Our robotics research group needs a pair of walking robot legs with a waist platform, to study jumping and how a biped catches itself by a step when pushed. We build and repair it ourselves, and students work beside it every day. It carries its own energy, computer and motor electronics. It always works under the laboratory's hoist, from two ropes, so it may go limp when the power is cut.

It runs indoors on a flat floor, at 10 to 30 °C. Performance comes before price: this is a premium machine, though parts that wear or break must be replaceable singly. We have a university workshop with the usual machine tools and printers, and outside firms for castings, mouldings, sheet metal, gears, heat treatment, coatings and circuit boards.

Torque and speed below are separate bursts of a few tenths of a second. Ranges are for one joint at a time, with the other leg clear.

| Item | Target or limit |
|---|---|
| Number | 2 a year |
| Mass, complete | 53 kg |
| Hip to sole, leg straight | 600 to 800 mm |
| Height, legs straight | 1,450 mm at most |
| Plan size, standing | 700 x 600 mm at most |
| Hip yaw | 80 N m, 400 deg/s, 40° out, 25° in |
| Hip roll | 200 N m, 500 deg/s, 30° out, 15° in |
| Hip pitch | 190 N m, 700 deg/s, 110° forward, 35° back |
| Knee | 350 N m, 1,000 deg/s, 130° |
| Ankle pitch | 190 N m, 700 deg/s, 60° toes up, 35° down |
| Ankle roll | 100 N m, 500 deg/s, 30° and 15° |
| Standing on one foot, knee bent 50° | 10 minutes |
| Landing on one flat foot, knee bent up to 70° | 3 times the weight |
| Supply | 81 V, bursts of 15 kW |
| Stop, on board and by radio | motors dead within 1 s |

The designer's answer:

**What the legs must hold**

I size the joints for 60 kg, since I doubt that 53 kg can be kept. The weight is then 590 N.

- One foot, knee bent 50°, shank leaning 21°: the knee lies 300 x sin 21° = 107.5 mm ahead of the ankle. With the weight over the ankle it holds 590 x 0.1075 = 63 N m for good. The hip roll has the body's middle 80 mm inboard and the free leg further out: 590 x about 0.1 = 59 N m.
- Landing, 1,770 N, knee bent 70°, hip over ankle: the lever is 300 x sin 35° = 172 mm, so 304 N m. The 350 N m burst covers it.

**Gear, cooling, energy and motor place**

| Choice | At the brief's limits | Verdict |
|---|---|---|
| Strain wave gear, 80:1, at the knee | 1,000/6 x 80 = 13,300 rpm in; size 25 bears about 5,600 | out |
| The same, 50:1 | 8,300 rpm | out |
| Three-stage planetary gear, 83.6:1 | 13,900 rpm in, on ball bearings; 8,500 on the planets' needles | taken, with some backlash |
| Air-cooled 30 x 64 mm motor | 0.006 m² x 50 K x 25 W/m²K = 8 W, of 105 W to shed | out |
| The same motor in a water jacket | sheds it to radiators on the waist | taken |
| Battery alone | 15 kW is 185 A, and braking sends large currents back; a 5 Ah pack is good for neither | out |
| Small battery with a capacitor bank | 36 cells of 480 F make 13.3 F: 44 kJ at 81 V | taken |
| Motor on the pitch axis, inboard | 76 mm with encoder; each leg has 37 mm to the middle | out |
| Motor across the limb, with a belt | 76 mm fits the limb's 86 mm; the knee's longer motor, 102 mm, stands 8 mm out on the inner side | taken |

Hip yaw is slow enough for a strain wave gear: 400/6 x 80 = 5,330 rpm. It keeps one.

**Twelve drives from two motors**

A motor gives 3.4 N m in a burst and turns 25,000 rpm at most. The small one gives 0.4 N m for good, the knee's 90 mm one 0.63. Belt and planetary gear pass on about 85%, the yaw drive 70%. Output is motor torque x ratio x efficiency; for the knee's burst, 350/(125.4 x 0.85) = 3.28 N m.

| Axis | Belt x gear | Motor in the burst, N m | Motor, rpm | Lasting output, N m |
|---|---|---|---|---|
| Hip yaw | 2.5 x 80 | 0.57 | 13,300 | 56 |
| Hip roll | 2.67 x 83.6 | 1.06 | 18,600 | 76 |
| Hip and ankle pitch | 1.56 x 99 | 1.45 | 18,000 | 52 |
| Knee | 1.5 x 83.6 | 3.28 | 20,900 | 67 |
| Ankle roll | 2 x 83.6 | 0.70 | 13,900 | 57 |

The knee has only 4% in hand.

**The knee's load path at 350 N m**

- Five output planets run on a 20 mm radius: 350/(5 x 0.02) = 3,500 N on each pin, 1,750 N on each tooth. With module 0.8, 10 mm width and a form factor of 3, the root sees 660 MPa. Case-hardened 16MnCr5 bears about 1,400 in a burst. The flanks see about 1,980 MPa against 1,500 for good, so their life must be worked out.
- The overhung pins press the edge of their seats with about 490 MPa (3,500/(8 x 7.3) x 8.2). That is the yield of 7075, so the knee's hub is steel. The rolls carry 200 N m at most, and keep aluminium hubs.
- Five M6 screws on a 16 mm radius, with a diamond-coated shim, hold 5 x 15.2 kN x 0.4 x 0.016 = 486 N m by friction; 350 N m needs 10.9 kN left in each after scatter and settling, to be tested.
- The thigh's box, 86 x 44 mm with 3.5 mm walls front and back, has a section modulus near 11,500 mm³: 30 MPa.
- A crossed roller ring locates each yaw, roll and knee joint. At the rolls and knees, the ball bearing in the opposite fork arm floats 0.5 mm each way, so that the two don't fight.

**Folding a 696 mm leg**

Thigh and shank are both 300 mm, and the ankle stands 96 mm above the sole. Both boxes crank about 13 mm forward beside the knee, which lets it fold to 150°. The three hip axes meet in one point, as do the two at the ankle. A cross carries roll and pitch, with the pitch gear inside it.

Each limb is two pocketed halves that close round its cross; the thigh's also close round the knee. The knee's motor sits on a separate bracket, so that the outer thigh half fits on the mill. If control fails past straight, a block lands on a 28 x 17 mm urethane pad: 350/0.041 = 8.5 kN, or 18 MPa. That is the motor's push alone; the blow at full speed must still be worked out.

**How two robots a year are made**

No die or permanent mould pays. Most pieces are cut from bar, plate or sheet. The pelvis is 149 mm deep with walls from 4 mm; milled from solid it would be nearly all chips, so it is sand-cast, with draft and a wall that thickens toward the risers.

| Pieces | Material | Process |
|---|---|---|
| Limb halves | 7075 | milled; all seats of a half bored in one set-up |
| Crosses, yokes, roll housings, pelvis block, knee brackets | 7075 | milled |
| Gear covers, pitch and roll hubs | 7075 | turned, drilled |
| Pelvis | A356 | sand-cast, faces milled |
| Platform, rails | 6061 | routed |
| Deck, frame walls, sole plates | 6061 | laser-cut |
| Feet | 6061 | milled |
| Motor jackets, bearing spacers | 6061 | turned |
| Capacitor case, hose hood | 5052 | laser-cut, bent |
| Ring gears, sun shafts, knee hubs | 42CrMo4 | turned; teeth nitrided |
| Planets, separate suns | 16MnCr5 | hobbed, case-hardened, ground |
| Yaw and pitch shafts | stainless 303 | turned |
| Thrust discs | spring steel | laser-cut |
| Cell links, end bars | copper | laser-cut |
| Terminal guards | ABS V0 | printed |

Bought: motors with absolute encoders, belts, gear pulleys, bearings, yaw gear sets, foot force sensors, capacitors, battery, pump, radiators, computer and safety relay.

**Leads and water across moving joints**

Drivers sit near their motors: three for each hip under the deck, one on each thigh, two on each shank. Leads loop wide round hip and knee, and clips hold them on the limbs. Coolant runs in series through each leg's six driver plates and six jackets, the two legs side by side.

**Assembly and repair**

1. Press the bearings and build the carriers on the bench.
2. Fill the pitch gears stage by stage, close the limb halves round them, then fill the knee gears.
3. Add the yokes with their roll gears, the feet and the motors. Each motor slides in slots to tension its belt.
4. Join the legs to the pelvis block, put in the yaw gears and their motors from above, then add pelvis, deck, platform and frame.
5. Hang the robot up, plumb and bleed it, and plug in the discharged bank last.

Each gear pulley has one flange, so a belt is changed without opening its gear. A rear hatch reaches the yaw belts.

**Against the brief**

| Target | Verdict |
|---|---|
| 2 a year | met; every process suits single pieces |
| 53 kg | missed: about 60 kg estimated, to be weighed. Even the battery and all 36 cells, 3 + 3.6 kg, weigh less than the 7 kg too much, so the release waits for the group's answer: may it weigh 60 kg, for which the joints and the hoist's bar are reckoned, or which other target may give way? |
| Hip to sole | met, 696 mm |
| Height | met, 1,285 mm |
| Plan size | met, 615 x about 480 mm with hoses |
| Joint torques and speeds | met by calculation except the knee's 350 N m, whose 4% rest on an assumed 85%: below 82% its gear pulley needs 40 teeth (23,200 rpm); bursts to be tested |
| Joint ranges | met: yaw 45/30°, hip roll 35/20°, hip pitch 125/42°, knee 130° (150° with the toes up), ankle pitch 75/42°, ankle roll 35/20° |
| One foot, 10 minutes | holds only while the shank leans 22° or less: 63 of 67 N m at the knee at 21°, on an estimated weight, so not yet shown (40 teeth would give 75); 59 of 76 at the hip; cooling to be tested |
| Landing | 304 of 350 N m at the knee, 177 of 200 at the hip roll; the knee's 350 and the ankle's 190 and 100 N m hold only if the controller keeps the force within 25 mm behind the ankle, 107 mm ahead of it and 56 mm beside it; to be tested |
| 81 V, 15 kW | 250 A x 81 V = 20 kW before voltage drop; 15 kW needs 60 V left, and 0.3 s at 250 A drain the bank by 6 V, so at most 1.7 mΩ a cell with its share of the leads: to be shown from the cells' data, then tested |
| Stop within 1 s | relay set to 0.5 s; to be tested |
| Hoist | met by calculation: at three times the weight the 25 mm bar sees 12 MPa (885 N a rope, 20 mm from its clamp's middle), and each of the top plate's four outer M4 screws about 650 N, since the clamps pull 30 mm outside them. One slack rope doubles both at most; 6061 bears 240 MPa, an M4 4,000 N |
| 10 to 30 °C | to be tested, above all the cooling at 30 °C |
| Worn parts replaced singly | met for belts, motors and drivers; the soles are glued and must be peeled off; a cell is soldered and bedded in silicone, so its exchange must be tried |
| Price | not costed |
| Students beside it | not met yet: belts and knees lie open; the model needs belt covers, and the group must say how far people keep away |

Weak spots I accept:

- The planetary gears have backlash, an estimated 16 to 20 minutes of arc.
- A fully raised thigh can hardly roll or yaw. Past 130° the knee needs the toes up. The controller must keep these limits.
- All motors at their lasting torque shed about 1,400 W, and the radiators 700 W, so that lasts minutes only.
- There are no brakes, so the hoist is part of the machine.

design.py (build123d, millimetres) builds the pieces and their assembly, and ends with product, the parts list, where each made piece names the folder of its shop programs. Its other words: bodies: what moves as one, the first standing still; joins: how the copies of a body hold; joints: a tree, each at 0 in the pose drawn; stops: copies that meet at the end of a range; couples: gears, screws, belts and cables; cables: drawn only; order: each copy with the way it comes from, and how far; show: about six seconds of the product at work; yearly: how many are made in a year; spec: the ratings, loads, sizes and flows of such a product; drives: what moves each axis; balances: it walks, flies, swims or balances. Part 1 of 5:

FILE: design.py
"""Liquid-cooled biped legs with a waist platform: twelve axes, each a motor, a toothed belt and a planetary gear, or at hip yaw a strain wave gear.

x runs to the robot's rear, y to its right, z up. The knees point to -x.
"""

import math
from collections import defaultdict, namedtuple
from functools import cache

from build123d import *


# ---- Skeleton and pose
LINK = 300  # thigh and shank, axis to axis
LEG_Y = 80
ANKLE_Z = 96
THIGH_LEAN, SHANK_LEAN = 29, 21

# ---- Shop allowances
BREAK = 0.5  # lead-in chamfer
EDGE_BREAK = 0.3  # the programs take this off the square edges that a hand meets
PILOT_PLAY, SLIP = 0.04, 0.02  # off the diameter of a spigot, and of a shaft under a hub
INSIDE_R = 7  # inside corners of milled outlines
PITCH = {3: 0.5, 4: 0.7, 5: 0.8, 6: 1.0}
CLEARANCE = {3: 3.4, 4: 4.5, 5: 5.5, 6: 6.6}
COUNTERBORE = {3: 6.5, 4: 8, 5: 10, 6: 11}
CAP_HEAD = {3: (5.5, 2.5), 4: (7, 3), 5: (8.5, 4), 6: (10, 5)}  # ISO 4762: head, key
BUTTON_HEAD = {3: (5.7, 1.65, 2), 4: (7.6, 2.2, 2.5), 5: (9.5, 2.75, 3)}  # ISO 7380: head, height, key
DOWEL_D, DOWEL_L = 5, 16  # ISO 2338 m6
DOWEL_TIGHT, DOWEL_FREE = DOWEL_D - 0.02, DOWEL_D + 0.02
DIAMOND_LAND = 1.5  # of a relieved dowel, which locates across the line to its round mate only
CLINCH_HOLE = 5.4  # for an M4 self-clinching nut
KEYS = {3: (10, 1.8, 1.4), 4: (12, 2.5, 1.8)}  # DIN 6885 A, by width: length, depth in the shaft, depth in the hub
CIRCLIP_GROOVE, CIRCLIP_T, CIRCLIP_SLOT, CIRCLIP_COLLAR = {11: 10.5}, 1, 1.1, 1.5  # DIN 471, by shaft
NIP = 0.02  # spacers and shoulders are faced to the measured bearing, and pinch its ring by this much

# ---- Bearings: bore, outside, width
BEARINGS = {
    "Output bearing": (50, 66, 8),  # crossed rollers
    "Yaw bearing": (50, 80, 13),  # crossed rollers
    "Pitch bearing": (40, 52, 7),  # 6808
    "Fork bearing": (30, 42, 7),  # 6806
    "Input bearing": (10, 19, 5),  # 6800-2RZ C3, whose seals don't rub
    "Tail bearing": (6, 13, 5),  # 686 C3, shielded
    "Pitch tail bearing": (4, 13, 5),  # 624 C3, shielded
}
SMALL_GRIP = (0.004, 0.005)  # interference of k5 on the shaft and of K6 in the housing, which leave the fast bearings their play
LARGE_GRIP = (0.01, 0.02)  # of m5 and of N7
FITS = {kind: (d + grip[0], outside - grip[1], width) for kind, (d, outside, width) in BEARINGS.items() for grip in [SMALL_GRIP if d <= 10 else LARGE_GRIP]}
FLOATING_SEAT = BEARINGS["Fork bearing"][1] + 0.02  # G7
PULLEY_SEAT = BEARINGS["Input bearing"][1] - 0.015  # N7: in a motor's pulley the outer ring turns under the belt's pull

# ---- Hip yaw: a cup-type strain wave set, size 25 of the makers' common series
WAVE = dict(pilot_d=67, cup_d=62, cup_l=24, boss_d=40, boss_bore=20, cam_hub=26, cam_bore=11, cam_key=4)
WAVE_RATIO = 80
END_FLOAT = 0.25  # of each input shaft at its tail bearing
CUP_WALL, CUP_BOSS_T, RING_PILOT_L, CAM_HUB_L = 0.6, 3, 3, 7

# ---- Planetary gears, three stages in one ring: the large one at the knee and the rolls, the small one at hip and ankle pitch
MODULE, PRESSURE_ANGLE = 0.8, 20
TOOTH_PLAY, SPLINE_GRIP = 0.02, 0.02  # off each tooth's thickness; a sun's interference in the carrier that drives it
TRAINS = {  # teeth of the ring, and of sun and planet in the output stage and in both fast ones; profile shift of the fast suns; bores of the hollow suns
    "Large": dict(ring=75, output=(25, 25), fast=(21, 27), shift=0, output_pin=8, bores={"output": 13, "middle": 10}),
    "Small": dict(ring=60, output=(20, 20), fast=(15, 22), shift=0.55, output_pin=6, bores={"output": 9.5, "middle": 6.5}),
}
STAGES = ("output", "middle", "first")
PLANETS = {"output": (5, 10, 1.5, 18), "fast": (3, 6, 1, 10)}  # count, width, diameter of their needles, length of their pins
FAST_PIN, PIN_GRIP, SIDE_PLAY, NEEDLE_PLAY = 6, 0.02, 0.1, 0.03
CARRIER_T, CARRIER_R = 4, 6
RECESS_ROOM, RECESS_DEPTH = 0.8, 0.5  # round and under the first sun, in its carrier
DISC_T, DISC_ROOM, DISC_PLAY = 0.3, 0.45, 0.2  # a loose thrust disc lies on each stage's pins
TRAIN_L = 32  # from the output carrier's face to the cover

# ---- Bolted faces between each gear and its link: bolt circle, bolts, thread, and outside and bore of the diamond-coated shim
FLANGES = {"Yaw": (30, 8, 6, 41.8, 20.2), "Large": (32, 5, 6, 41.8, 20.2), "Small": (28, 5, 5, 38.8, 16.2)}
SHIM_T, RING_BOLTS, HEAD_SINK = 0.15, 16, 0.1

# ---- Yaw, roll and knee drives. z = 0 is the housing's face on the belt side
RING_D, RING_T, RING_CIRCLE, RING_TOP = 85, 10, 75, -2
RING_NOTCH_W, RING_NOTCH_D = 7, 69  # between the bolts of a ring gear
RING_SEAT = RING_TOP - RING_T
CUP_FOOT = RING_SEAT - WAVE["cup_l"]
HUB_FLANGE_D, HUB_FLANGE_T = 55, 3
BEARING_TOP = CUP_FOOT - HUB_FLANGE_T
BEARING_FOOT = BEARING_TOP - BEARINGS["Output bearing"][2]
LIP_T, LIP_D = 3, 61
CUP_ROOM_D = 68
SHOULDER_D, SHOULDER_H, BOSS_D = 54, 4, 42  # on the link that the gear drives
DRIVE_L = SHOULDER_H - BEARING_FOOT  # from that link's face to the belt side
COVER_T, COVER_LIP_T, COVER_RECESS_D = 3, 1, 66
HUB_FACE, HUB_T, HUB_PIN_DEPTH = -COVER_LIP_T - TRAIN_L, 10, 8  # the hub that carries the large gear's output planets
YAW_TAIL, LARGE_TAIL = CUP_FOOT + 2, HUB_FACE - 5.5  # underside of the tail bearing
BARREL_D, HEAD_L = 74, 25

# ---- Hip and ankle pitch drives. z = 0 is the fork arm's outer face
PITCH_HUB_D, PITCH_HUB_CIRCLE, PITCH_HUB_BOLTS = 48, 60, 12
PITCH_DISC_D = 72
PITCH_BEARING_TOP = -17
PITCH_CARRIER_FOOT, PITCH_CARRIER_D, PITCH_CARRIER_T, PITCH_CARRIER_BORE = -24.5, 44, 8, 16
PITCH_CARRIER_FACE = PITCH_CARRIER_FOOT - PITCH_CARRIER_T
PITCH_RING_D, PITCH_RING_T, PITCH_RING_CIRCLE = 70, 3, 62
PITCH_RING_BACK = PITCH_CARRIER_FACE - TRAIN_L
PITCH_RING_SEAT = PITCH_RING_BACK + PITCH_RING_T
PITCH_COVER_T, PITCH_ROOM_D, PITCH_LIP_D = 3.5, 55, 49
PITCH_TAIL = PITCH_RING_BACK - BEARINGS["Pitch tail bearing"][2]
QUILL_D, QUILL_FLATS, QUILL_RUN_OUT = 6, 4.5, 1.5  # the pitch shaft where it drives the first sun
TAIL_SHIM = (4, 8, 0.5)  # DIN 988
BEARING_CAP_D, BEARING_CAP_T, BEARING_CAP_CIRCLE = 38, 2.5, 27

# ---- Idle side of each fork
STUB_SHOULDER_D, STUB_D, STUB_L = 33, 22, 4.5
FORK_LIP_D = 39
FORK_FLOAT = 0.5  # each way, of the idle bearing's outer ring where a crossed roller ring locates the joint
RETAINER_D, RETAINER_T, RETAINER_CIRCLE = 55, 2.5, 48

# ---- Belts and pulleys: HTD 5M, 9 wide
BELT_PITCH, BELT_W, BELT_T, PITCH_LINE = 5, 9, 1.6, 0.57
PULLEY_Z, PULLEY_W, FLANGE_T, FLANGE_RISE = 7, 12, 1, 2.2
TOOTH_GAP_D, TOOTH_GAP_SINK, TOOTH_TIP_R = 3.1, 0.6, 0.4
BELTS = {"Yaw belt": (18, 45, 54), "Hip roll belt": (18, 48, 67), "Hip belt": (18, 28, 74), "Knee belt": (24, 36, 60),
         "Ankle belt": (18, 28, 70), "Roll belt": (18, 36, 60)}  # teeth: motor, gear, belt
PULLEY_KEY, END_WASHER = 3, (12, 1)  # on the gear's shaft
# Each motor's pulley is clamped on its shaft. A set screw on the shaft's flat backs it up.
HUBS = {"Motor": (20, 5, 6, 12), "Knee motor": (28, 5.6, 9, 16)}  # diameter; the clamp screw's offset, the height of its seat, its length
PULLEY_HUB_END, HUB_SCREW_Z, HUB_NOTCH = 26, 22.6, 3
HUB_SLIT, HUB_CUT = 1.5, (18.5, 19.3)  # the slit along the bore, and both faces of the cut that frees one jaw
SHAFT_FLAT, SHAFT_PLAY, SET_SCREW_L = 0.5, 0.01, 6
YAW_LIFT = 4  # the yaw belts run this much higher, so that the hubs of their hanging motors clear the gears' covers

# ---- Motors and their water jackets
MOTOR_D, ENCODER_L = 30, 12
MOTOR_SIZES = {"Motor": (64, 5), "Knee motor": (90, 6)}  # length, shaft
MOTOR_PILOT_D, MOTOR_CIRCLE = 12, 22
JACKET_D, JACKET_SHORT, WATER_D = 40, 8, 31.6  # the jacket is this much shorter than its motor
JACKET_FLANGE, JACKET_T, MOUNT_PITCH, TENSION = (50, 46), 4, 36, 3
SEAL_IN, WATER_IN, PORT_IN, SPOT_DEPTH = (5, 4), (9, 8), (19, 13), 0.4  # from the jacket's front and back
BAFFLE_W, CROSSOVER = 4, (20, 6, 7)  # the land between the ports, and its notch: cutter, width, offset
NOSE_D, NOSE_BORE = 12.5, 7
TAPPED_JACKETS, TAPPED_PITCH = ("Yaw jacket", "Knee jacket"), 38  # screwed from the motor's side, clear of the belt; the roll motors take the yaw jacket
HIP_PORT_ANGLE, KNEE_SOCKET_ANGLE = 45, 60
LUG_W, LUG_END, LUG_T = 52, 27, 8
NIPPLE_L, NIPPLE_THREAD, NIPPLE_BORE, NUT_D, ELBOW_H = 11, 3.5, 3, 7.8, 5

# ---- Thigh and shank: x from the knee along the link, y to the front, z across
LIMB_HALF_W, LIMB_HALF_D, LIMB_BEVEL = 43, 22, 5
LIMB_PANEL_DEPTH, LIMB_PANEL_INSET, LIMB_PANEL_LAND, LIMB_PANEL_START = 1, 6, 8, 59.5  # two sunk panels in each side
THIGH_PAD_X, THIGH_PAD_H, THIGH_PAD_RAMP = (45, 58), 2, 6  # on the front of both arms at the knee
LIMB_WALL, LIMB_SKIN, LIMB_REAM_L = 3.5, 4, 10
BOX_START, BOX_END, CROTCH_CUT = 58, 228, 12
CRANK_END, CRANK_ANGLE = {"thigh": 104, "shank": 110}, {"thigh": 16, "shank": 14}
LIMB_POCKETS = ((73, 129), (142, 210))
LIMB_SCREWS, LIMB_DOWELS = ((66, 15), (135.5, 10), (135.5, -10), (218, 7)), ((66, 1), (218, -7))
FORK_IN = 31
ARM_R, ARM_WAIST = 28, (256, -13)
KNEE_D, KNEE_ARM_R, TONGUE_R = 100, 35, 34
KNEE_MOTOR_ANGLE, ROLL_MOTOR_ANGLE, PITCH_MOTOR_Y = 83, 30, 43
EAR_REACH, EAR_ANGLE, EAR_D, BRACKET_GAP = 58, 35, 16, 0.3  # two ears on the knee's housing carry the motor's bracket
THIGH_STACK_X, THIGH_STACK_SHIFT, SHANK_STACK_X = 132, 4, 82
CLIP_X, CLIP_REACH, CLIP_D, CLIP_W = {"thigh": (180,), "shank": (99, 165)}, 28, 24, 8
STOP, STOP_SEAT_R, STOP_ANGLE, STOP_SINK = (28, 28, 19), 31, 45, 7.5  # block on the knee: length, width, height; its angle from the thigh, leg straight
STOP_OVERRUN = 3  # degrees past straight before the block meets its pad
STOP_PAD, STOP_PAD_LIFT, STOP_TAB_X = (28, 17, 10), 1.5, 38
STOP_HORN = ((-8, 51), (36, 33))  # crown and foot of the horn behind the block

# ---- Cross and yoke of hip and ankle: x along the roll axis, the yoke's base below it
CROSS_R, CROSS_HALF_W, CROSS_CUT_FRONT, CROSS_CUT_REAR = 39, 28, 19, 11
YOKE_HALF_W, YOKE_DROP, YOKE_ARM_T, YOKE_END = 28, 50, 10, 86
ANKLE_BASE_T, HIP_BASE_T = 8, 12
ROLL_HEAD_D = 92
WAIST_HALF_W, WAIST_L = 22, 20  # the hip yoke's front arm, where a raised thigh straddles it
YOKE_SCREWS, YOKE_DOWELS = ((54, 19), (54, -19), (74, 19), (74, -19)), ((64, 22), (64, -22))
ROLL_FACE = CROSS_R + DRIVE_L
YOKE_FRONT = CROSS_R + 1 + YOKE_ARM_T

# ---- Foot
TOE, HEEL, FOOT_IN, FOOT_OUT, FOOT_R = 130, 100, 55, 75, 14
SOLE_T, FOOT_RIM, FOOT_APEX, PANEL_DEPTH = 3, 14, 38, 2
SOLE_PLATE_T, FOOT_RIB = 1.5, 3
FOOT_Z = SOLE_T + SOLE_PLATE_T
SENSOR_D, SENSOR_H, SENSOR_HEADS = 90, 22, 70
SENSOR_CIRCLE, SENSOR_SQUARE = 72, 34
SENSOR_Z = ANKLE_Z - YOKE_DROP - ANKLE_BASE_T - SENSOR_H

# ---- Driver tiers
TIER, TIER_HOLES, TIER_CORNER_R = (76, 56), (60, 40), 3
COLD_T, PAD_T, BOARD_T, STACK_LID_T = 8, 0.5, 1.6, 1.5
SOCKETS = {"Supply socket": (-17, 15), "Motor socket": (0, 17), "Signal socket": (18, 17)}  # place along the edge, width
SOCKET_L, SOCKET_H, SOCKET_WALL, SOCKET_DEPTH = 11, 8, 1, 7
PLUGS = {"Supply plug": ("Supply socket", -2, 19), "Motor plug": ("Motor socket", 0, 17), "Signal plug": ("Signal socket", 0, 17)}  # its hood's offset and width
PLUG_HOOD, PLUG_FIN, PLUG_PLAY = (12, 13), (4, 10, 9), 0.1  # the hood's length and height; the fin by which it is pulled
PILLARS = {"Pillar": (SOCKET_H, 15), "Upper pillar": (12, 7)}  # length, stud
LINK_POSTS, LINK_POST_D = ((-31, 11.5), (-31, 2.5)), 6  # plus and minus, between the driver board and its link board
GUARD_D, GUARD_BORE, GUARD_PLAY = 9, 6.4, 0.3  # round the posts and their screws
BOARD_Z = COLD_T + PAD_T
LINK_BOARD_Z = BOARD_Z + BOARD_T + SOCKET_H
TIER_H = LINK_BOARD_Z + BOARD_T + PILLARS["Upper pillar"][0]

# ---- Pelvis; from here on, places are measured from the point between the hips
BLOCK, BLOCK_Z, BLOCK_NOTCH, NOTCH_H, BLOCK_CORNER = (104, 264), 69, 34, 32, 8
YAW_FACE = BLOCK_Z + BEARINGS["Yaw bearing"][2] - BEARING_TOP
YAW_RETAINER_D, YAW_RETAINER_BORE, YAW_RETAINER_T, YAW_RETAINER_CIRCLE, YAW_RETAINER_BOLTS = 99, 72, 5, 88, 12
YAW_RETAINER_GAP = 0.3  # the bearing stands proud of the block, so that the retainer's screws load its ring
HIP_CLIP = (-28, 111)  # x, z on the block's sides
HIP_RELIEF = (-35, 16.5, 48)  # depth and sides of the slots that take the hip belts and lugs when a thigh is right up
BRIDGE, BRIDGE_FOOT, BRIDGE_SCREWS = (82, 108), (14, 26), (68, 13)
BRIDGE_H = 2 * PULLEY_Z + PULLEY_W + YAW_LIFT
PELVIS_SCREWS = (78, 238)
PELVIS_FRONT, PELVIS_REAR, PELVIS_HALF_W, PELVIS_TOP = -66, 88, 138, 270
PELVIS_WALL, PELVIS_FLOOR, PELVIS_LIP, PELVIS_LIP_T, CAST_R = 4, 10, 11, 8, 3
PELVIS_HOLE_D, PELVIS_HOLE_X, PELVIS_HOLE_Z = 44, 6, 172
HOSE_HOLE_Y, HOSE_HOLE_Z = 24, 190
SERVICE_WINDOW, HATCH, HATCH_SCREWS, HATCH_Z = (150, 70), (176, 90, 1.5), (164, 72), 62

# ---- Platform
DECK_T, DECK_FRONT, DECK_REAR, DECK_HALF_W = 6, -207, 116, 200
PLATFORM, PLATFORM_R, PLATFORM_T, PLATFORM_EDGE, RIM_W, SPOKE_W = (615, 440), 150, 25, 2, 22, 12
SEAM_DEPTH, SEAM_R = 0.5, 3  # across the front of the rim
PLATFORM_Z = PELVIS_TOP + DECK_T
PLATFORM_TOP = PLATFORM_Z + PLATFORM_T
SPOKE_Y, NOSE_SPOKE_Y = 100, 40
RIM_WALL, SPOKE_CHANNEL, SPOKE_LAND = 3, (7, 20), 6  # rim and spokes are channels, open below; the land stays on both sides of a screw
RAIL_H, RAIL_HALF_L, SHORT_RAIL_HALF_L = 18, 212, 150
RAIL_SLOT = (126, 12)
RAIL_X, SHORT_RAIL_X = (-201, -81, 146), 274
RAIL_TOP = PLATFORM_TOP + RAIL_H
HOOD_X, HOOD_W, HOOD_H, HOOD_HALF_L, HOOD_SLOPE, HOOD_T = 107, 62, 42, 206, 45, 1.5
HOOD_FOOT, HOOD_SCREW_PITCH = 12, 42

# ---- Middle frame, lifting bar, and a radiator on each end
FRAME_HALF_D, FRAME_HALF_W, FRAME_TOP, FRAME_T, END_PLATE_T = 65, 155, 541, 8, 3
WALL_X = FRAME_HALF_D - FRAME_T / 2
WALL_H = FRAME_TOP - FRAME_T - PLATFORM_TOP
END_PLATE_W, END_PLATE_H = 133, 184
BAR_D, BAR_L, BAR_Z, BAR_GRIP_D, BAR_GRIP_L = 25, 410, 570, 28, 160
CLAMP_Y, CLAMP_W, CLAMP_FOOT, CLAMP_BODY, CLAMP_CAP_H = 130, 24, (100, 10), 56, 18
CLAMP_SCREWS, CLAMP_FOOT_SCREWS = 42, 80
RADIATOR, RADIATOR_Z = (148, 120, 26), 427
FAN, FAN_T, FAN_HOLES, GRILLE_T = 120, 25, 105, 2

# ---- Capacitor bank
CASE_FRONT, CASE_REAR, CASE_HALF_W, CASE_TOP = -194, -88, 187.5, 490
CASE_T, LID_T, BEND_R, CASE_CORNER_R, CASE_FOOT, LID_FLANGE, LID_SCREW_DROP = 1.5, 2, 2, 4, 22, 28, 18
CASE_H = CASE_TOP - PLATFORM_TOP
LID_SCREW_PITCH, CASE_FOOT_PITCH = 82, 32
LID_PLAY, TRAY_SCREW_PITCH, LINER, LINER_T = 0.25, 30, (360, 154), 1
CELL_D, CELL_L, CELL_PIN_D, CELL_PITCH, CELL_COLUMNS, CELL_ROWS = 35, 70, 4, 38, 9, 4
HOLDER, HOLDER_T, CELL_SEAT, LINK_T, LINK_W = (364, 162), 8, 5, 2, 14
CELL_PLAY = (1.2, 2)  # on diameter and length, for the cans' tolerance; silicone fills it
HOLDER_SCREW_Y = (-SPOKE_Y - 33, -19, 19, SPOKE_Y + 33)
BALANCER, BALANCER_BASE = (50, 100, 16), (78, 126, 3)
POLE_D, POLE_L, POLE_FLANGE_T, POLE_THREAD, POLE_PIN, POLE_PLAY = 18, 19, 8, 7, (8, 10), 2  # the sockets of the bank's two poles
POLE_PLUG, POLE_GLAND, POLE_SLEEVE = (24, 24), (15, 10), 6  # diameter and length of their plugs, and of each plug's cable gland
CASE_PARTS = {"Bank lamp": (168, -38, 4), "Monitor socket": (-19, 38, 12)}  # in the back: y, height over the bank's middle, how far each stands out
CASE_PART_D, CASE_PART_L, CASE_NUT = 8, 9.5, (13, 4)  # M8 x 1, with a thin nut to ISO 4035

# ---- Battery chassis, pump and reservoir
CHASSIS_X, CHASSIS, CHASSIS_END_T, CHASSIS_SKIN, SHELF_T = 210, (109, 232, 158), 8, 1.5, 3
BATTERY, BATTERY_Y, BATTERY_SCREWS = (96, 146, 128), 24, (70, 110)
PUMP_BOX, PUMP_X, PUMP_Y, PUMP_SCREWS = (90, 60, 64), -245, 33, (60, 36)
SHELF_FOOT_X, SHELF_FOOT, SHELF_FOOT_BASE, SHELF_FOOT_WINDOW, SHELF_FOOT_SCREWS = -297, 34, (48, 4), (14, 8), 24


def sin(degrees):
    return math.sin(math.radians(degrees))


def cos(degrees):
    return math.cos(math.radians(degrees))


def tan(degrees):
    return math.tan(math.radians(degrees))


def pulley_radius(teeth):
    """Radius over the teeth."""
    return teeth * BELT_PITCH / math.tau - PITCH_LINE


def centres(belt):
    """Distance between the two pulleys of a stock belt."""
    small, large, teeth = BELTS[belt]
    free = (teeth - (small + large) / 2) * BELT_PITCH
    step = (large - small) * BELT_PITCH / math.pi
    return (free + math.sqrt(free ** 2 - 2 * step ** 2)) / 4


def crank(link, x):
    """How far the limb's box lies forward of its axis, so that the knee can fold."""
    return max(CRANK_END[link] - x, 0) * tan(CRANK_ANGLE[link])


# ======================================================================== features
UP = (Align.CENTER, Align.CENTER, Align.MIN)
DOWN = (Align.CENTER, Align.CENTER, Align.MAX)


def frame(origin, z, x):
    return Location(Plane(origin, x_dir=x, z_dir=z))


def under(z=0):
    """A face that looks down."""
    return Pos(0, 0, z) * Rot(180, 0, 0)


def polar(diameter, count, start=0):
    return PolarLocations(diameter / 2, count, start).local_locations


def bolt_circle(diameter, count):
    """Evenly spaced places, half a pitch off the axes."""
    return polar(diameter, count, 180 / count)


def grid(a, b):
    return GridLocations(a, b, 2, 2).local_locations


def spots(points, z=0):
    return [Pos(x, y, z) for x, y in points]


def on(face, places):
    return [face * place for place in places]


def corners(points):
    """An outline of (diameter, z) or (diameter, z, chamfer) as plain (radius, z) points."""
    ring, out = [Vector(p[0] / 2, p[1]) for p in points], []
    for k, here in enumerate(ring):
        size = points[k][2] if len(points[k]) > 2 else 0
        near = (ring[k - 1], ring[(k + 1) % len(ring)])
        out += [here + (other - here).normalized() * size for other in near] if size else [here]
    return [(p.X, p.Y) for p in out]


def section(points):
    """Half section of a round piece about z."""
    return Face(Wire.make_polygon([(r, 0, z) for r, z in corners(points)]))


def bore(places, steps):
    """Takes a round room with the given half section out of the piece at each place."""
    room = Solid.revolve(section([(0, steps[0][1]), *steps, *([(0, steps[-1][1])] if steps[-1][0] else [])]), 360, Axis.Z)
    add([room.moved(place) for place in places], mode=Mode.SUBTRACT)


def drilled(d, depth):
    return [(d, -depth), (0, -depth - d / 2 / tan(59))]


def holes(places, d, depth):
    bore(places, [(d, 0), (d, -depth)])


def tapped(places, size, depth):
    """Blind thread, with the core hole running on under it."""
    core = size - PITCH[size]
    bore(places, [(size, 0), (size, -depth), (core, -depth), *drilled(core, depth + 1.6 * PITCH[size])])


def reamed(places, d, depth):
    bore(places, [(d, 0), (d, -depth), (DOWEL_D - 0.2, -depth), *drilled(DOWEL_D - 0.2, depth + 0.55)])


def counterbored(places, size, sink, depth):
    bore(places, [(COUNTERBORE[size], 0), (COUNTERBORE[size], -sink), (CLEARANCE[size], -sink), (CLEARANCE[size], -depth)])


def countersunk(places, size, depth):
    mouth, hole = 2.24 * size, CLEARANCE[size]
    bore(places, [(mouth, 0), (hole, (hole - mouth) / 2), (hole, -depth)])


def radial(r, z):
    """A face that looks along -x, at radius r."""
    return frame((-r, 0, z), (-1, 0, 0), (0, 0, 1))


def key_outline(width):
    with BuildSketch(mode=Mode.PRIVATE) as outline:
        SlotOverall(KEYS[width][0], width)
    return outline.sketch


def keyway(d, width, low, high):
    """Through a hub's bore, on the side of -x."""
    with Locations((0, 0, low)):
        Box(d / 2 + KEYS[width][2], width, high - low, align=(Align.MAX, Align.CENTER, Align.MIN), mode=Mode.SUBTRACT)


def mouth(d, z, way=1):
    """Start of a bore at z, with its lead-in."""
    return [(d + 2 * BREAK, z), (d, z - way * BREAK)]


def ease(sketch, inside=INSIDE_R, outside=0):
    """Rounds the inside corners of the sketch being built, and its outside corners if a radius is given."""
    for radius, hollow in ((inside, True), (outside, False)):
        found = []
        for face in sketch.faces() if radius else []:
            for corner in face.vertices():
                ways = [e.tangent_at(0) if (e @ 0 - corner.center()).length < 1e-4 else -e.tangent_at(1)
                        for e in face.edges() if not e.is_closed and min((e @ t - corner.center()).length for t in (0, 1)) < 1e-4]
                between = ways[0] + ways[1] if len(ways) == 2 else Vector()
                if between.length > 0.02 and face.is_inside(corner.center() + between.normalized() * 0.05) != hollow:
                    found.append(corner)
        if found:
            fillet(found, radius)


def shape(points, mode=Mode.ADD):
    """A polygon in the sketch being built, whichever way round its points go."""
    area = sum(a[0] * b[1] - a[1] * b[0] for a, b in zip(points, [*points[1:], points[0]]))
    return Polygon(*(points if area > 0 else points[::-1]), align=None, mode=mode)


def layer(sketch, z0, z1, mode=Mode.ADD, face=Location()):
    """Extrudes a sketch between two heights over a face."""
    extrude(sketch.moved(face * Pos(0, 0, z0)), z1 - z0, dir=Plane(face).z_dir, mode=mode)


def window(x0, x1, y0, y1, radius):
    with BuildSketch(mode=Mode.PRIVATE) as sketch:
        with Locations(((x0 + x1) / 2, (y0 + y1) / 2)):
            RectangleRounded(abs(x1 - x0), abs(y1 - y0), radius)
    return sketch.sketch


def mirrored(part, about):
    with BuildPart() as other_hand:
        add(part)
        mirror(about=about, mode=Mode.REPLACE)
    return other_hand.part


def flange(root, width, reach, t, radius=BEND_R):
    """Bends a flange up from a sheet's edge. root: on the sheet's inside face where the bend starts, x outward, z the way it folds."""
    with BuildSketch(Plane.XZ, mode=Mode.PRIVATE) as bend:
        with Locations((0, radius)):
            Circle(radius + t)
            Circle(radius, mode=Mode.SUBTRACT)
            Rectangle(radius + t, radius + t, align=(Align.MIN, Align.MAX), mode=Mode.INTERSECT)
        with Locations((radius, radius)):
            Rectangle(t, reach - radius - t, align=(Align.MIN, Align.MIN))
    extrude(bend.sketch.moved(root), width / 2, both=True)


def bevel(start, end, z):
    """Stopped 45 degree chamfer along a top edge, with the metal on its left; it runs out in the cutter's cone."""
    start, end = Vector(*start, z), Vector(*end, z)
    edge, reach = frame(start, (0, 0, 1), end - start) * Pos(0, -1, -LIMB_BEVEL - 1), LIMB_BEVEL + 2
    run = (end - start).length
    vee = Face(Wire.make_polygon([(0, 0, 0), (0, reach, reach), (0, -reach, reach)]))
    add(Solid.extrude(vee, (run, 0, 0)).moved(edge), mode=Mode.SUBTRACT)
    bore([edge * Rot(0, 0, -90), edge * Pos(run, 0, 0) * Rot(0, 0, -90)], [(2 * reach, reach), (0, 0)])


def flange_bolts(kind):
    return bolt_circle(*FLANGES[kind][:2])


def output_boss(face, shoulder=SHOULDER_H, kind="Large"):
    """Where a yaw, roll or knee gear drives a link: a shoulder for the bearing, a spigot for the hub and its bolt circle"""
    spigot = BEARINGS["Yaw bearing"][2] if kind == "Yaw" else HUB_FACE - HUB_T - BEARING_FOOT
    top, d = shoulder + spigot - SHIM_T, BOSS_D - PILOT_PLAY
    boss = section([(0, 0), (SHOULDER_D, 0), (SHOULDER_D, shoulder + NIP), (d, shoulder + NIP), (d, top, BREAK), (0, top)])
    add(Solid.revolve(boss, 360, Axis.Z).moved(face))
    tapped(on(face * Pos(0, 0, top), flange_bolts(kind)), 6, 11.5)


def stub(face, shoulder):
    """Where a fork's idle bearing carries a link"""
    top, d = shoulder + STUB_L, STUB_D - PILOT_PLAY
    boss = section([(0, 0), (STUB_SHOULDER_D, 0), (STUB_SHOULDER_D, shoulder), (d, shoulder), (d, top, BREAK), (0, top)])
    add(Solid.revolve(boss, 360, Axis.Z).moved(face))
    tapped([face * Pos(0, 0, top)], 5, 8.5)


def gear_seat(face):
    """Seats of a large ring gear and of its output bearing, bored from the belt side"""
    ring, seat = RING_D, FITS["Output bearing"][1]
    bore([face], [*mouth(ring, 0), (ring, RING_SEAT), (CUP_ROOM_D, RING_SEAT), (CUP_ROOM_D, BEARING_TOP + 1), *mouth(seat, BEARING_TOP + 1),
                  (seat, BEARING_FOOT), (LIP_D, BEARING_FOOT), (LIP_D, BEARING_FOOT - LIP_T)])
    ring_threads(face)


def ring_threads(face):
    tapped(on(face * Pos(0, 0, RING_SEAT), bolt_circle(RING_CIRCLE, RING_BOLTS)), 4, 8.5)


def fork_seat(face, thickness, floating=False):
    """Seat of a fork's idle bearing, with the threads of its retainer. A floating ring slides in it, with room at both ends."""
    _, seat, depth = FITS["Fork bearing"]
    if floating:
        seat, depth = FLOATING_SEAT, depth + 2 * FORK_FLOAT
    bore([face], [*mouth(seat, 0), (seat, -depth), (FORK_LIP_D, -depth), (FORK_LIP_D, -thickness)])
    holes(on(face, bolt_circle(RETAINER_CIRCLE, 4)), 3, thickness)


def tension_slots(face, width, places=(Location(),)):
    with BuildSketch(mode=Mode.PRIVATE) as slots:
        with Locations(*places):
            SlotCenterToCenter(TENSION, width)
    layer(slots.sketch, -LUG_T, 0, Mode.SUBTRACT, face)


def motor_seat(face, slotted=False):
    """Slot in which a motor's jacket slides to tension its belt, and the four threads that clamp it, or four slots for the screws of a tapped jacket."""
    tension_slots(face, JACKET_D + 1)
    if slotted:
        tension_slots(face, CLEARANCE[4], grid(TAPPED_PITCH, TAPPED_PITCH))
    else:
        holes(on(face, grid(MOUNT_PITCH, MOUNT_PITCH)), 4, LUG_T)


# ======================================================================== planetary gears: z = 0 is the output carrier's face
Stage = namedtuple("Stage", "kind sun planet shift orbit pin count width needle pin_l floor top")


def stage(train, name):
    """Teeth and sizes of one stage. floor: the face of its carrier. top: the end of its pins."""
    g, k = TRAINS[train], STAGES.index(name)
    kind, shift, pin, floor = ("fast", g["shift"], FAST_PIN, stage(train, STAGES[k - 1]).top + DISC_ROOM + CARRIER_T) if k else ("output", 0, g["output_pin"], 0)
    sun, planet = g[kind]
    return Stage(kind, sun, planet, shift, MODULE * (g["ring"] - planet), pin, *PLANETS[kind], floor, floor + PLANETS[kind][1] + 2 * SIDE_PLAY)


def tip_d(teeth, shift=0):
    return MODULE * (teeth + 2 + 2 * shift)


def form_d(teeth, shift=0):
    """Where the flanks begin; the tips of a ring gear lie there too."""
    return MODULE * math.hypot(teeth * cos(PRESSURE_ANGLE), teeth * sin(PRESSURE_ANGLE) - 2 * (1 - shift) / sin(PRESSURE_ANGLE))


def toothed(teeth, shift=0, play=TOOTH_PLAY, hole=False):
    """Outline of an involute wheel with rounded roots, one tooth on +x. hole: that of the room inside a ring gear or a carrier."""
    d, low, high, clearance = MODULE * teeth, form_d(teeth, shift), tip_d(teeth, shift), MODULE / 4
    thickness = MODULE * (math.pi / 2 + 2 * shift * tan(PRESSURE_ANGLE)) - play
    crest, root, high = (high + 2 * clearance, low, high - clearance) if hole else (high, high - 4 * MODULE - 2 * clearance, high)

    def involute(across):
        angle = math.acos(d * cos(PRESSURE_ANGLE) / across)
        return math.tan(angle) - angle

    def point(across, tooth, side=0):
        angle = math.tau * tooth / teeth + (side and side * (thickness / d + involute(d) - involute(across)))
        return across / 2 * math.cos(angle), across / 2 * math.sin(angle)

    flank = (low, low + 0.4 * (high - low), high)
    with BuildSketch(mode=Mode.PRIVATE) as wheel:
        with BuildLine():
            for k in range(teeth):
                ThreePointArc(*(point(across, k, -1) for across in flank))
                ThreePointArc(point(high, k, -1), point(crest, k), point(high, k, 1))
                ThreePointArc(*(point(across, k, 1) for across in flank[::-1]))
                ThreePointArc(point(low, k, 1), point(root, k + 0.5), point(low, k + 1, -1))
        make_face()
    return wheel.sketch


RING_OUTLINES = {  # outside of each ring gear, from its foot up
    "Large": [(CUP_ROOM_D - 1, 0, EDGE_BREAK), (CUP_ROOM_D - 1, RING_SEAT - HUB_FACE, 0.4), (RING_D - PILOT_PLAY, RING_SEAT - HUB_FACE, BREAK), (RING_D - PILOT_PLAY, RING_TOP - HUB_FACE, BREAK),
              (COVER_RECESS_D - 0.5, RING_TOP - HUB_FACE), (COVER_RECESS_D - 0.5, TRAIN_L - SIDE_PLAY)],
    "Small": [(PITCH_ROOM_D - 0.6, 0, EDGE_BREAK), (PITCH_ROOM_D - 0.6, TRAIN_L - PITCH_RING_T, 0.3), (PITCH_RING_D - PILOT_PLAY, TRAIN_L - PITCH_RING_T, BREAK),
              (PITCH_RING_D - PILOT_PLAY, TRAIN_L, EDGE_BREAK)],
}


def ring_outline(train):
    tips, outside = form_d(TRAINS[train]["ring"]), RING_OUTLINES[train]
    return [(tips - 1, 0), *outside, (tips - 1, outside[-1][1])]


def ring_teeth(train):
    return toothed(TRAINS[train]["ring"], play=-TOOTH_PLAY, hole=True)


def ring_notches():
    with BuildSketch(mode=Mode.PRIVATE) as notches:
        with PolarLocations(RING_D / 2, RING_BOLTS):
            SlotOverall(RING_D - RING_NOTCH_D, RING_NOTCH_W)
    return notches.sketch


def make_ring_gear(train):
    """Nitrided; the planets of all three stages run in it."""
    with BuildPart() as ring:
        revolve(section(ring_outline(train)), Axis.Z)
        if train == "Large":
            holes(on(Pos(0, 0, RING_TOP - HUB_FACE), bolt_circle(RING_CIRCLE, RING_BOLTS)), CLEARANCE[4], RING_T)
            layer(ring_notches(), 0, TRAIN_L, Mode.SUBTRACT)
        else:
            holes(on(Pos(0, 0, TRAIN_L), bolt_circle(PITCH_RING_CIRCLE, RING_BOLTS)), CLEARANCE[3], PITCH_RING_T)
        layer(ring_teeth(train), 0, TRAIN_L, Mode.SUBTRACT)
    return ring.part


def race_d(s):
    return s.pin + 2 * s.needle + NEEDLE_PLAY


def make_planet(train, name):
    """Case-hardened; its ground bore is the needles' race."""
    s = stage(train, name)
    with BuildPart() as planet:
        layer(toothed(s.planet), 0, s.width)
        holes([Pos(0, 0, s.width)], race_d(s), s.width)
    return planet.part


def sun_length(s):
    return s.width + CARRIER_T


def make_sun(train, name):
    """Case-hardened. Its teeth are pressed into the carrier that drives it, and the input shaft passes through it."""
    s = stage(train, name)
    with BuildPart() as sun:
        layer(toothed(s.sun, s.shift), 0, sun_length(s))
        holes([Pos(0, 0, sun_length(s))], TRAINS[train]["bores"][name], sun_length(s))
    return sun.part


def quill_hole():
    with BuildSketch(mode=Mode.PRIVATE) as hole:
        Circle(QUILL_D / 2)
        Rectangle(QUILL_D, QUILL_FLATS, mode=Mode.INTERSECT)
    return hole.sketch


def make_first_sun():
    """Of the small gear. It sits on the pitch shaft's two flats, between their run-outs and the tail shim."""
    s = stage("Small", "first")
    with BuildPart() as sun:
        layer(toothed(s.sun, s.shift), 0, s.width)
        layer(quill_hole(), 0, s.width, Mode.SUBTRACT)
    return sun.part


def carrier_outline(s):
    with BuildSketch(mode=Mode.PRIVATE) as outline:
        RegularPolygon(s.orbit / 2 + CARRIER_R / cos(180 / s.count), s.count)
        fillet(outline.vertices(), CARRIER_R)
    return outline.sketch


def carrier_spline(train, name):
    driven = stage(train, STAGES[STAGES.index(name) - 1])
    return toothed(driven.sun, driven.shift, TOOTH_PLAY + SPLINE_GRIP, hole=True)


def recess_d(s):
    """The first sun has the teeth of its carrier's spline. A recess keeps the two apart as the carrier floats."""
    return round(tip_d(s.sun, s.shift) + 2 * RECESS_ROOM)


def make_carrier(train, name):
    """It floats with its sun between the planets, so that these share the load."""
    s = stage(train, name)
    with BuildPart() as carrier:
        layer(carrier_outline(s), 0, CARRIER_T)
        layer(carrier_spline(train, name), 0, CARRIER_T, Mode.SUBTRACT)
        holes(on(Pos(0, 0, CARRIER_T), polar(s.orbit, s.count)), s.pin - PIN_GRIP, CARRIER_T)
        if name == "first":
            holes([Pos(0, 0, CARRIER_T)], recess_d(s), RECESS_DEPTH)
    return carrier.part


def make_thrust_disc(train):
    """Keeps a stage's planets and needles on their pins. The ring gear's tips centre it."""
    with BuildPart() as disc:
        Cylinder(form_d(TRAINS[train]["ring"]) / 2 - DISC_PLAY, DISC_T, align=UP)
        holes([Pos(0, 0, DISC_T)], tip_d(stage(train, "output").sun) + 2, DISC_T)
    return disc.part


# ======================================================================== drives: turned pieces
TAIL_D, TAIL_PRESS, TAIL_W = FITS["Tail bearing"]
TAIL_SEAT = BEARINGS["Tail bearing"][1] + 0.01  # H7: at yaw and pitch this outer ring slides


def hub_sleeve(bearing, ceiling):
    """The lower part of a hub: over the link's spigot, and inside the output bearing."""
    seat, _, width = FITS[bearing]
    foot = BEARING_TOP - width + 0.3
    return [(0, ceiling), (BOSS_D, ceiling), (BOSS_D, foot, BREAK), (seat, foot, BREAK), (seat, BEARING_TOP), (HUB_FLANGE_D, BEARING_TOP)]


CUP_PILOT = WAVE["boss_bore"] - PILOT_PLAY
YAW_HUB = [*hub_sleeve("Yaw bearing", BEARING_TOP), (HUB_FLANGE_D, CUP_FOOT - SHIM_T, 0.3), (CUP_PILOT, CUP_FOOT - SHIM_T), (CUP_PILOT, CUP_FOOT + 2.5, 0.3), (18, CUP_FOOT + 2.5),
           (18, YAW_TAIL + TAIL_W, 0.3), (TAIL_SEAT, YAW_TAIL + TAIL_W, 0.3), (TAIL_SEAT, YAW_TAIL - END_FLOAT), (11, YAW_TAIL - END_FLOAT), (11, YAW_TAIL - 1.5), (0, YAW_TAIL - 1.5)]
OUTPUT_HUB = [*hub_sleeve("Output bearing", HUB_FACE - HUB_T), (HUB_FLANGE_D, HUB_FACE, 0.3), (TAIL_PRESS, HUB_FACE, BREAK), (TAIL_PRESS, LARGE_TAIL),
              (11, LARGE_TAIL), (11, LARGE_TAIL - 1.5), (0, LARGE_TAIL - 1.5)]


def make_yaw_hub():
    with BuildPart() as hub:
        revolve(section(YAW_HUB), Axis.Z)
        holes(on(Pos(0, 0, CUP_FOOT), flange_bolts("Yaw")), CLEARANCE[6], HUB_FLANGE_T)
    return hub.part


def make_output_hub():
    """The large gear's output carrier: of aluminium at the rolls, of steel at the knee. Its bolts lie sunk between the planets' pins."""
    s, face = stage("Large", "output"), Pos(0, 0, HUB_FACE)
    seat, core = s.pin - PIN_GRIP, s.pin - 0.2
    with BuildPart() as hub:
        revolve(section(OUTPUT_HUB), Axis.Z)
        counterbored(on(face, flange_bolts("Large")), 6, 6 + HEAD_SINK, HUB_T)
        bore(on(face, polar(s.orbit, s.count)), [(seat, 0), (seat, -HUB_PIN_DEPTH), (core, -HUB_PIN_DEPTH), (core, -HUB_PIN_DEPTH - 0.6)])
    return hub.part


INPUT_JOURNAL, INPUT_SEAT, INPUT_W = FITS["Input bearing"]
INPUT_D, INPUT_LIP_D = BEARINGS["Input bearing"][0], 16.5
PITCH_HEAD = COVER_T - INPUT_W  # underside of the input bearing in a pitch hub
GEAR_COVER = [(INPUT_SEAT, INPUT_W, BREAK), (INPUT_SEAT, 0), (INPUT_LIP_D, 0), (INPUT_LIP_D, -COVER_LIP_T), (COVER_RECESS_D, -COVER_LIP_T), (COVER_RECESS_D, RING_TOP),
              (RING_D - PILOT_PLAY, RING_TOP, BREAK), (RING_D - PILOT_PLAY, COVER_T, BREAK), (BEARING_CAP_D, COVER_T), (BEARING_CAP_D, INPUT_W, 0.3)]


def make_gear_cover():
    """Its lip holds the input bearing one way, and a bearing cap the other."""
    with BuildPart() as cover:
        revolve(section(GEAR_COVER), Axis.Z)
        holes(on(Pos(0, 0, COVER_T), bolt_circle(RING_CIRCLE, RING_BOLTS)), CLEARANCE[4], COVER_T - RING_TOP)
        holes(on(Pos(0, 0, INPUT_W), polar(BEARING_CAP_CIRCLE, 3)), 3, INPUT_W + COVER_LIP_T)
    return cover.part


PITCH_BORE, PITCH_SEAT, PITCH_W = FITS["Pitch bearing"]
PITCH_HUB_END = PITCH_CARRIER_FOOT + SHIM_T

PITCH_HUB = [(13, PITCH_CARRIER_FOOT - 2.5), (PITCH_CARRIER_BORE - PILOT_PLAY, PITCH_CARRIER_FOOT - 2.5, 0.3), (PITCH_CARRIER_BORE - PILOT_PLAY, PITCH_HUB_END),
             (PITCH_BORE, PITCH_HUB_END, BREAK), (PITCH_BORE, PITCH_BEARING_TOP),
             (43.5, PITCH_BEARING_TOP), (43.5, FORK_IN - LIMB_HALF_W), (PITCH_HUB_D - PILOT_PLAY, FORK_IN - LIMB_HALF_W, BREAK),
             (PITCH_HUB_D - PILOT_PLAY, 0), (PITCH_DISC_D, 0), (PITCH_DISC_D, COVER_T, BREAK), (INPUT_SEAT, COVER_T, BREAK),
             (INPUT_SEAT, PITCH_HEAD), (INPUT_LIP_D, PITCH_HEAD), (INPUT_LIP_D, PITCH_HEAD - 2), (13, PITCH_HEAD - 2)]


def make_pitch_hub():
    with BuildPart() as hub:
        revolve(section(PITCH_HUB), Axis.Z)
        holes(on(Pos(0, 0, COVER_T), bolt_circle(PITCH_HUB_CIRCLE, PITCH_HUB_BOLTS)), CLEARANCE[4], COVER_T)
        tapped(on(under(PITCH_HUB_END), flange_bolts("Small")), 5, 10.5)
        tapped(on(Pos(0, 0, COVER_T), polar(BEARING_CAP_CIRCLE, 3)), 3, 7)
    return hub.part


PITCH_CARRIER = [(PITCH_CARRIER_BORE, -PITCH_CARRIER_T, BREAK), (PITCH_CARRIER_D, -PITCH_CARRIER_T, BREAK), (PITCH_CARRIER_D, 0, EDGE_BREAK), (PITCH_CARRIER_BORE, 0)]


def make_pitch_carrier():
    """The small gear's output carrier; z = 0 is its face. Its bolts lie sunk between the planets' pins."""
    s = stage("Small", "output")
    with BuildPart() as carrier:
        revolve(section(PITCH_CARRIER), Axis.Z)
        counterbored(flange_bolts("Small"), 5, 5 + HEAD_SINK, PITCH_CARRIER_T)
        holes(polar(s.orbit, s.count), s.pin - PIN_GRIP, PITCH_CARRIER_T)
    return carrier.part


def make_bearing_cap():
    """Shuts the input bearing into a gear cover or a pitch hub."""
    with BuildPart() as cap:
        Cylinder(BEARING_CAP_D / 2, BEARING_CAP_T, align=UP)
        holes([Pos(0, 0, BEARING_CAP_T)], INPUT_LIP_D, BEARING_CAP_T)
        countersunk(on(Pos(0, 0, BEARING_CAP_T), polar(BEARING_CAP_CIRCLE, 3)), 3, BEARING_CAP_T)
    return cap.part


FORK_BORE, FORK_SEAT, FORK_W = FITS["Fork bearing"]
PITCH_STUB = FORK_W - 2 * LIMB_HALF_W  # the idle bearing's inner face
PITCH_COVER = [(0, PITCH_STUB - STUB_L), (STUB_D - PILOT_PLAY, PITCH_STUB - STUB_L, BREAK), (STUB_D - PILOT_PLAY, PITCH_STUB), (STUB_SHOULDER_D, PITCH_STUB),
               (STUB_SHOULDER_D, PITCH_RING_BACK - PITCH_COVER_T), (PITCH_RING_D - PILOT_PLAY, PITCH_RING_BACK - PITCH_COVER_T, BREAK),
               (PITCH_RING_D - PILOT_PLAY, PITCH_RING_BACK, BREAK), (TAIL_SEAT, PITCH_RING_BACK, 0.3),
               (TAIL_SEAT, PITCH_TAIL - END_FLOAT), (11, PITCH_TAIL - END_FLOAT), (11, PITCH_TAIL - 1.5), (0, PITCH_TAIL - 1.5)]


def make_pitch_cover():
    with BuildPart() as cover:
        revolve(section(PITCH_COVER), Axis.Z)
        holes(on(Pos(0, 0, PITCH_RING_BACK), bolt_circle(PITCH_RING_CIRCLE, RING_BOLTS)), CLEARANCE[3], PITCH_COVER_T)
        tapped([under(PITCH_STUB - STUB_L)], 5, 8.5)
    return cover.part


TRUNNION = [(CLEARANCE[5], STUB_L + 0.2 - FORK_W), (STUB_D, STUB_L + 0.2 - FORK_W), (STUB_D, -FORK_W + 0.1, 0.3), (FORK_BORE, -FORK_W + 0.1, BREAK), (FORK_BORE, 0),
            (STUB_SHOULDER_D, 0), (STUB_SHOULDER_D, RETAINER_T, BREAK), (CLEARANCE[5], RETAINER_T)]


def make_trunnion():
    with BuildPart() as cap:
        revolve(section(TRUNNION), Axis.Z)
        countersunk([Pos(0, 0, RETAINER_T)], 5, FORK_W)
    return cap.part


def make_fork_retainer():
    with BuildPart() as ring:
        Cylinder(RETAINER_D / 2, RETAINER_T, align=UP)
        holes([Pos(0, 0, RETAINER_T)], FORK_LIP_D, RETAINER_T)
        holes(on(Pos(0, 0, RETAINER_T), bolt_circle(RETAINER_CIRCLE, 4)), 3.2, RETAINER_T)
    return ring.part


def make_yaw_retainer():
    with BuildPart() as ring:
        Cylinder(YAW_RETAINER_D / 2, YAW_RETAINER_T, align=UP)
        holes([Pos(0, 0, YAW_RETAINER_T)], YAW_RETAINER_BORE, YAW_RETAINER_T)
        countersunk(on(Pos(0, 0, YAW_RETAINER_T), bolt_circle(YAW_RETAINER_CIRCLE, YAW_RETAINER_BOLTS)), 4, YAW_RETAINER_T)
    return ring.part


def spacer_outline(inside, room_d, bearing, end, bearing_face, nose_bore=None):
    """A sleeve round the output carrier, through which the ring gear clamps the output bearing's outer ring on its shoulder."""
    way = math.copysign(1, end - bearing_face)
    nose, face = bearing_face + way * SPACER_NOSE, bearing_face - way * NIP
    outside, nose_d = room_d - 0.1, BEARINGS[bearing][1] - 0.2
    lip = [(inside, nose + way * SPACER_NOSE), (nose_bore, nose + way * SPACER_NOSE)] if nose_bore else []
    return [(nose_bore or inside, face), (nose_d, face, 0.2), (nose_d, nose), (outside, nose, 0.3), (outside, end, 0.3), (inside, end), *lip]


SPACER_NOSE = 1.2
OUTPUT_SPACER = spacer_outline(63, CUP_ROOM_D, "Output bearing", HUB_FACE, BEARING_TOP)
PITCH_SPACER = spacer_outline(50.5, PITCH_ROOM_D, "Pitch bearing", PITCH_CARRIER_FACE, PITCH_BEARING_TOP - PITCH_W, PITCH_LIP_D)


def make_output_spacer():
    with BuildPart() as sleeve:
        revolve(section(OUTPUT_SPACER), Axis.Z)
    return sleeve.part


def make_pitch_spacer():
    with BuildPart() as sleeve:
        revolve(section(PITCH_SPACER), Axis.Z)
    return sleeve.part


SHAFT_TOP = PULLEY_Z + PULLEY_W - 0.3  # short of the pulley's face, so that the end screw clamps it
CAM_Z = (RING_SEAT - CAM_HUB_L, RING_TOP - 0.5)  # ends of the wave generator on its shaft
CAM_SEAT_D, CAM_SHOULDER_D, CAM_SEAT_END = WAVE["cam_bore"] - SLIP, 14, CAM_Z[0] - CIRCLIP_SLOT - CIRCLIP_COLLAR
CAM_GROOVE = (CIRCLIP_GROOVE[WAVE["cam_bore"]], CAM_Z[0] - CIRCLIP_SLOT, CAM_Z[0])  # diameter and both ends
KEYSEATS = [(width, radial(d / 2 - KEYS[width][1], z))  # for the pulley and for the cam: the key's width, and the floor of its seat
            for width, d, z in ((PULLEY_KEY, INPUT_D, PULLEY_Z + KEYS[PULLEY_KEY][0] / 2), (WAVE["cam_key"], WAVE["cam_bore"], sum(CAM_Z) / 2))]


def shaft_head(head):
    """An input shaft from the shoulder under its bearing to the pulley."""
    return [(12, head), (INPUT_JOURNAL, head), (INPUT_JOURNAL, head + INPUT_W - 0.3), (INPUT_D - SLIP, head + INPUT_W), (INPUT_D - SLIP, SHAFT_TOP, BREAK), (0, SHAFT_TOP)]


INPUT_SHAFT = [(0, YAW_TAIL), (TAIL_D, YAW_TAIL, BREAK), (TAIL_D, YAW_TAIL + TAIL_W), (7.5, YAW_TAIL + TAIL_W), (7.5, CAM_SEAT_END), (CAM_SEAT_D, CAM_SEAT_END, 0.3),
               (CAM_SEAT_D, CAM_Z[1]), (CAM_SHOULDER_D, CAM_Z[1]), (CAM_SHOULDER_D, -COVER_LIP_T), (12, -COVER_LIP_T), *shaft_head(0)]
LARGE_FIRST, SMALL_FIRST = stage("Large", "first"), stage("Small", "first")
PINION_Z = (HUB_FACE + LARGE_FIRST.floor + SIDE_PLAY, HUB_FACE + LARGE_FIRST.top - SIDE_PLAY)
SUN_SHAFT_TAIL, SUN_SHAFT_NECK = BEARINGS["Tail bearing"][0] - 0.01, LARGE_TAIL + TAIL_W + 2 * END_FLOAT  # g6: it slides into its bearing
SUN_SHAFT = [(0, LARGE_TAIL), (SUN_SHAFT_TAIL, LARGE_TAIL, BREAK), (SUN_SHAFT_TAIL, SUN_SHAFT_NECK), (9, SUN_SHAFT_NECK, BREAK), (9, PINION_Z[0], BREAK),
             (tip_d(LARGE_FIRST.sun), PINION_Z[0]), (tip_d(LARGE_FIRST.sun), PINION_Z[1]), (12, PINION_Z[1], BREAK), *shaft_head(0)]
QUILL_TAIL, QUILL_END = FITS["Pitch tail bearing"][0], PITCH_TAIL + TAIL_W + TAIL_SHIM[2]
QUILL_ROOT, FLATS_END = PITCH_CARRIER_FACE - stage("Small", "middle").floor + 1, PITCH_CARRIER_FACE - SMALL_FIRST.floor - SIDE_PLAY
PITCH_SHAFT = [(0, PITCH_TAIL), (QUILL_TAIL, PITCH_TAIL, BREAK), (QUILL_TAIL, QUILL_END), (QUILL_D - SLIP, QUILL_END, 0.3), (QUILL_D - SLIP, QUILL_ROOT),
               (8.5, QUILL_ROOT, BREAK), (8.5, PITCH_CARRIER_FACE + 1), (12, PITCH_CARRIER_FACE + 1, BREAK), *shaft_head(PITCH_HEAD)]


def input_shaft(outline, keyseats):
    revolve(section(outline), Axis.Z)
    for width, floor in keyseats:
        layer(key_outline(width), 0, width, Mode.SUBTRACT, floor)
    tapped([Pos(0, 0, SHAFT_TOP)], 4, 10.5)


def make_input_shaft():
    """Of the yaw gear."""
    d, low, high = CAM_GROOVE
    with BuildPart() as shaft:
        input_shaft(INPUT_SHAFT, KEYSEATS)
        revolve(section([(d, low), (CAM_SHOULDER_D, low), (CAM_SHOULDER_D, high), (d, high)]), Axis.Z, mode=Mode.SUBTRACT)
    return shaft.part


def make_sun_shaft():
    """The large gear's input shaft, with the first sun cut on it."""
    with BuildPart() as shaft:
        input_shaft(SUN_SHAFT, KEYSEATS[:1])
        with BuildSketch(mode=Mode.PRIVATE) as gaps:
            Circle(tip_d(LARGE_FIRST.sun))
            add(toothed(LARGE_FIRST.sun), mode=Mode.SUBTRACT)
        layer(gaps.sketch, *PINION_Z, Mode.SUBTRACT)
    return shaft.part


def make_pitch_shaft():
    """It runs through the small gear's hollow suns to the first one."""
    with BuildPart() as shaft:
        input_shaft(PITCH_SHAFT, KEYSEATS[:1])
        with BuildSketch(Plane.YZ):
            with Locations(*((side * ((QUILL_FLATS - SLIP) / 2 + QUILL_RUN_OUT), (FLATS_END + PITCH_TAIL) / 2) for side in (-1, 1))):
                SlotCenterToCenter(FLATS_END - PITCH_TAIL, 2 * QUILL_RUN_OUT, rotation=90)
        extrude(amount=QUILL_D, both=True, mode=Mode.SUBTRACT)
    return shaft.part


def make_tail_shim():
    """Keeps the small first sun off the tail bearing's outer ring."""
    hole, outside, thickness = TAIL_SHIM
    with BuildPart() as shim:
        Cylinder(outside / 2, thickness, align=UP)
        holes([Pos(0, 0, thickness)], hole + 0.1, thickness)
    return shim.part


JACKET_BORE, GROOVE_D, GROOVE_W = MOTOR_D + 0.1, 32.3, 2  # grooves for O-rings 30 x 1.5
PULLEY_BEARING_Z = PULLEY_Z + (PULLEY_W - INPUT_W) / 2  # under the middle of the belt
PORT_ANGLES = {"Left hip jacket": -HIP_PORT_ANGLE, "Right hip jacket": HIP_PORT_ANGLE}  # these hoses lean away from the pelvis


def motor_kind(jacket):
    return "Knee motor" if jacket == "Knee jacket" else "Motor"


def jacket_z(piece, insets=(0, 0)):
    """Two heights, so far in from the sleeve's front and back."""
    return -insets[0], JACKET_SHORT - MOTOR_SIZES[motor_kind(piece)][0] + insets[1]


def jacket_outline(piece):
    """Sleeve, flange, and the nose on which the pulley's bearing takes the belt's pull."""
    back, shoulder, journal = jacket_z(piece)[1], PULLEY_BEARING_Z - 0.2, INPUT_D - 0.01  # g6: this inner ring slides
    return [(NOSE_BORE, shoulder + INPUT_W), (NOSE_BORE, 2.5), (MOTOR_PILOT_D - 0.2, 2.5), (MOTOR_PILOT_D - 0.2, 2), (MOTOR_PILOT_D, 2), (MOTOR_PILOT_D, 0),
            (JACKET_BORE, 0), (JACKET_BORE, back, 0.8), (JACKET_D, back, BREAK), (JACKET_D, 0), (64, 0), (64, JACKET_T),
            (NOSE_D, JACKET_T), (NOSE_D, shoulder), (journal, shoulder), (journal, shoulder + INPUT_W, BREAK)]


def jacket_grooves(piece):
    """Two seals and two water rooms, one under each port."""
    (front, back), baffle = jacket_z(piece, WATER_IN), sum(jacket_z(piece, PORT_IN)) / 2
    return [*((GROOVE_D, z - GROOVE_W / 2, z + GROOVE_W / 2) for z in jacket_z(piece, SEAL_IN)),
            (WATER_D, baffle + BAFFLE_W / 2, front), (WATER_D, back, baffle - BAFFLE_W / 2)]


def crossover(piece):
    """The only way from one water room to the other lies opposite the ports, so the water goes right round the motor."""
    return Rot(0, 0, PORT_ANGLES.get(piece, 0)) * Pos(0, -CROSSOVER[2], (sum(jacket_z(piece, PORT_IN)) + CROSSOVER[1]) / 2)


def jacket_ports(piece):
    return on(Rot(0, 0, PORT_ANGLES.get(piece, 0)), [frame((0, JACKET_D / 2 - SPOT_DEPTH, z), (0, 1, 0), (0, 0, 1)) for z in jacket_z(piece, PORT_IN)])
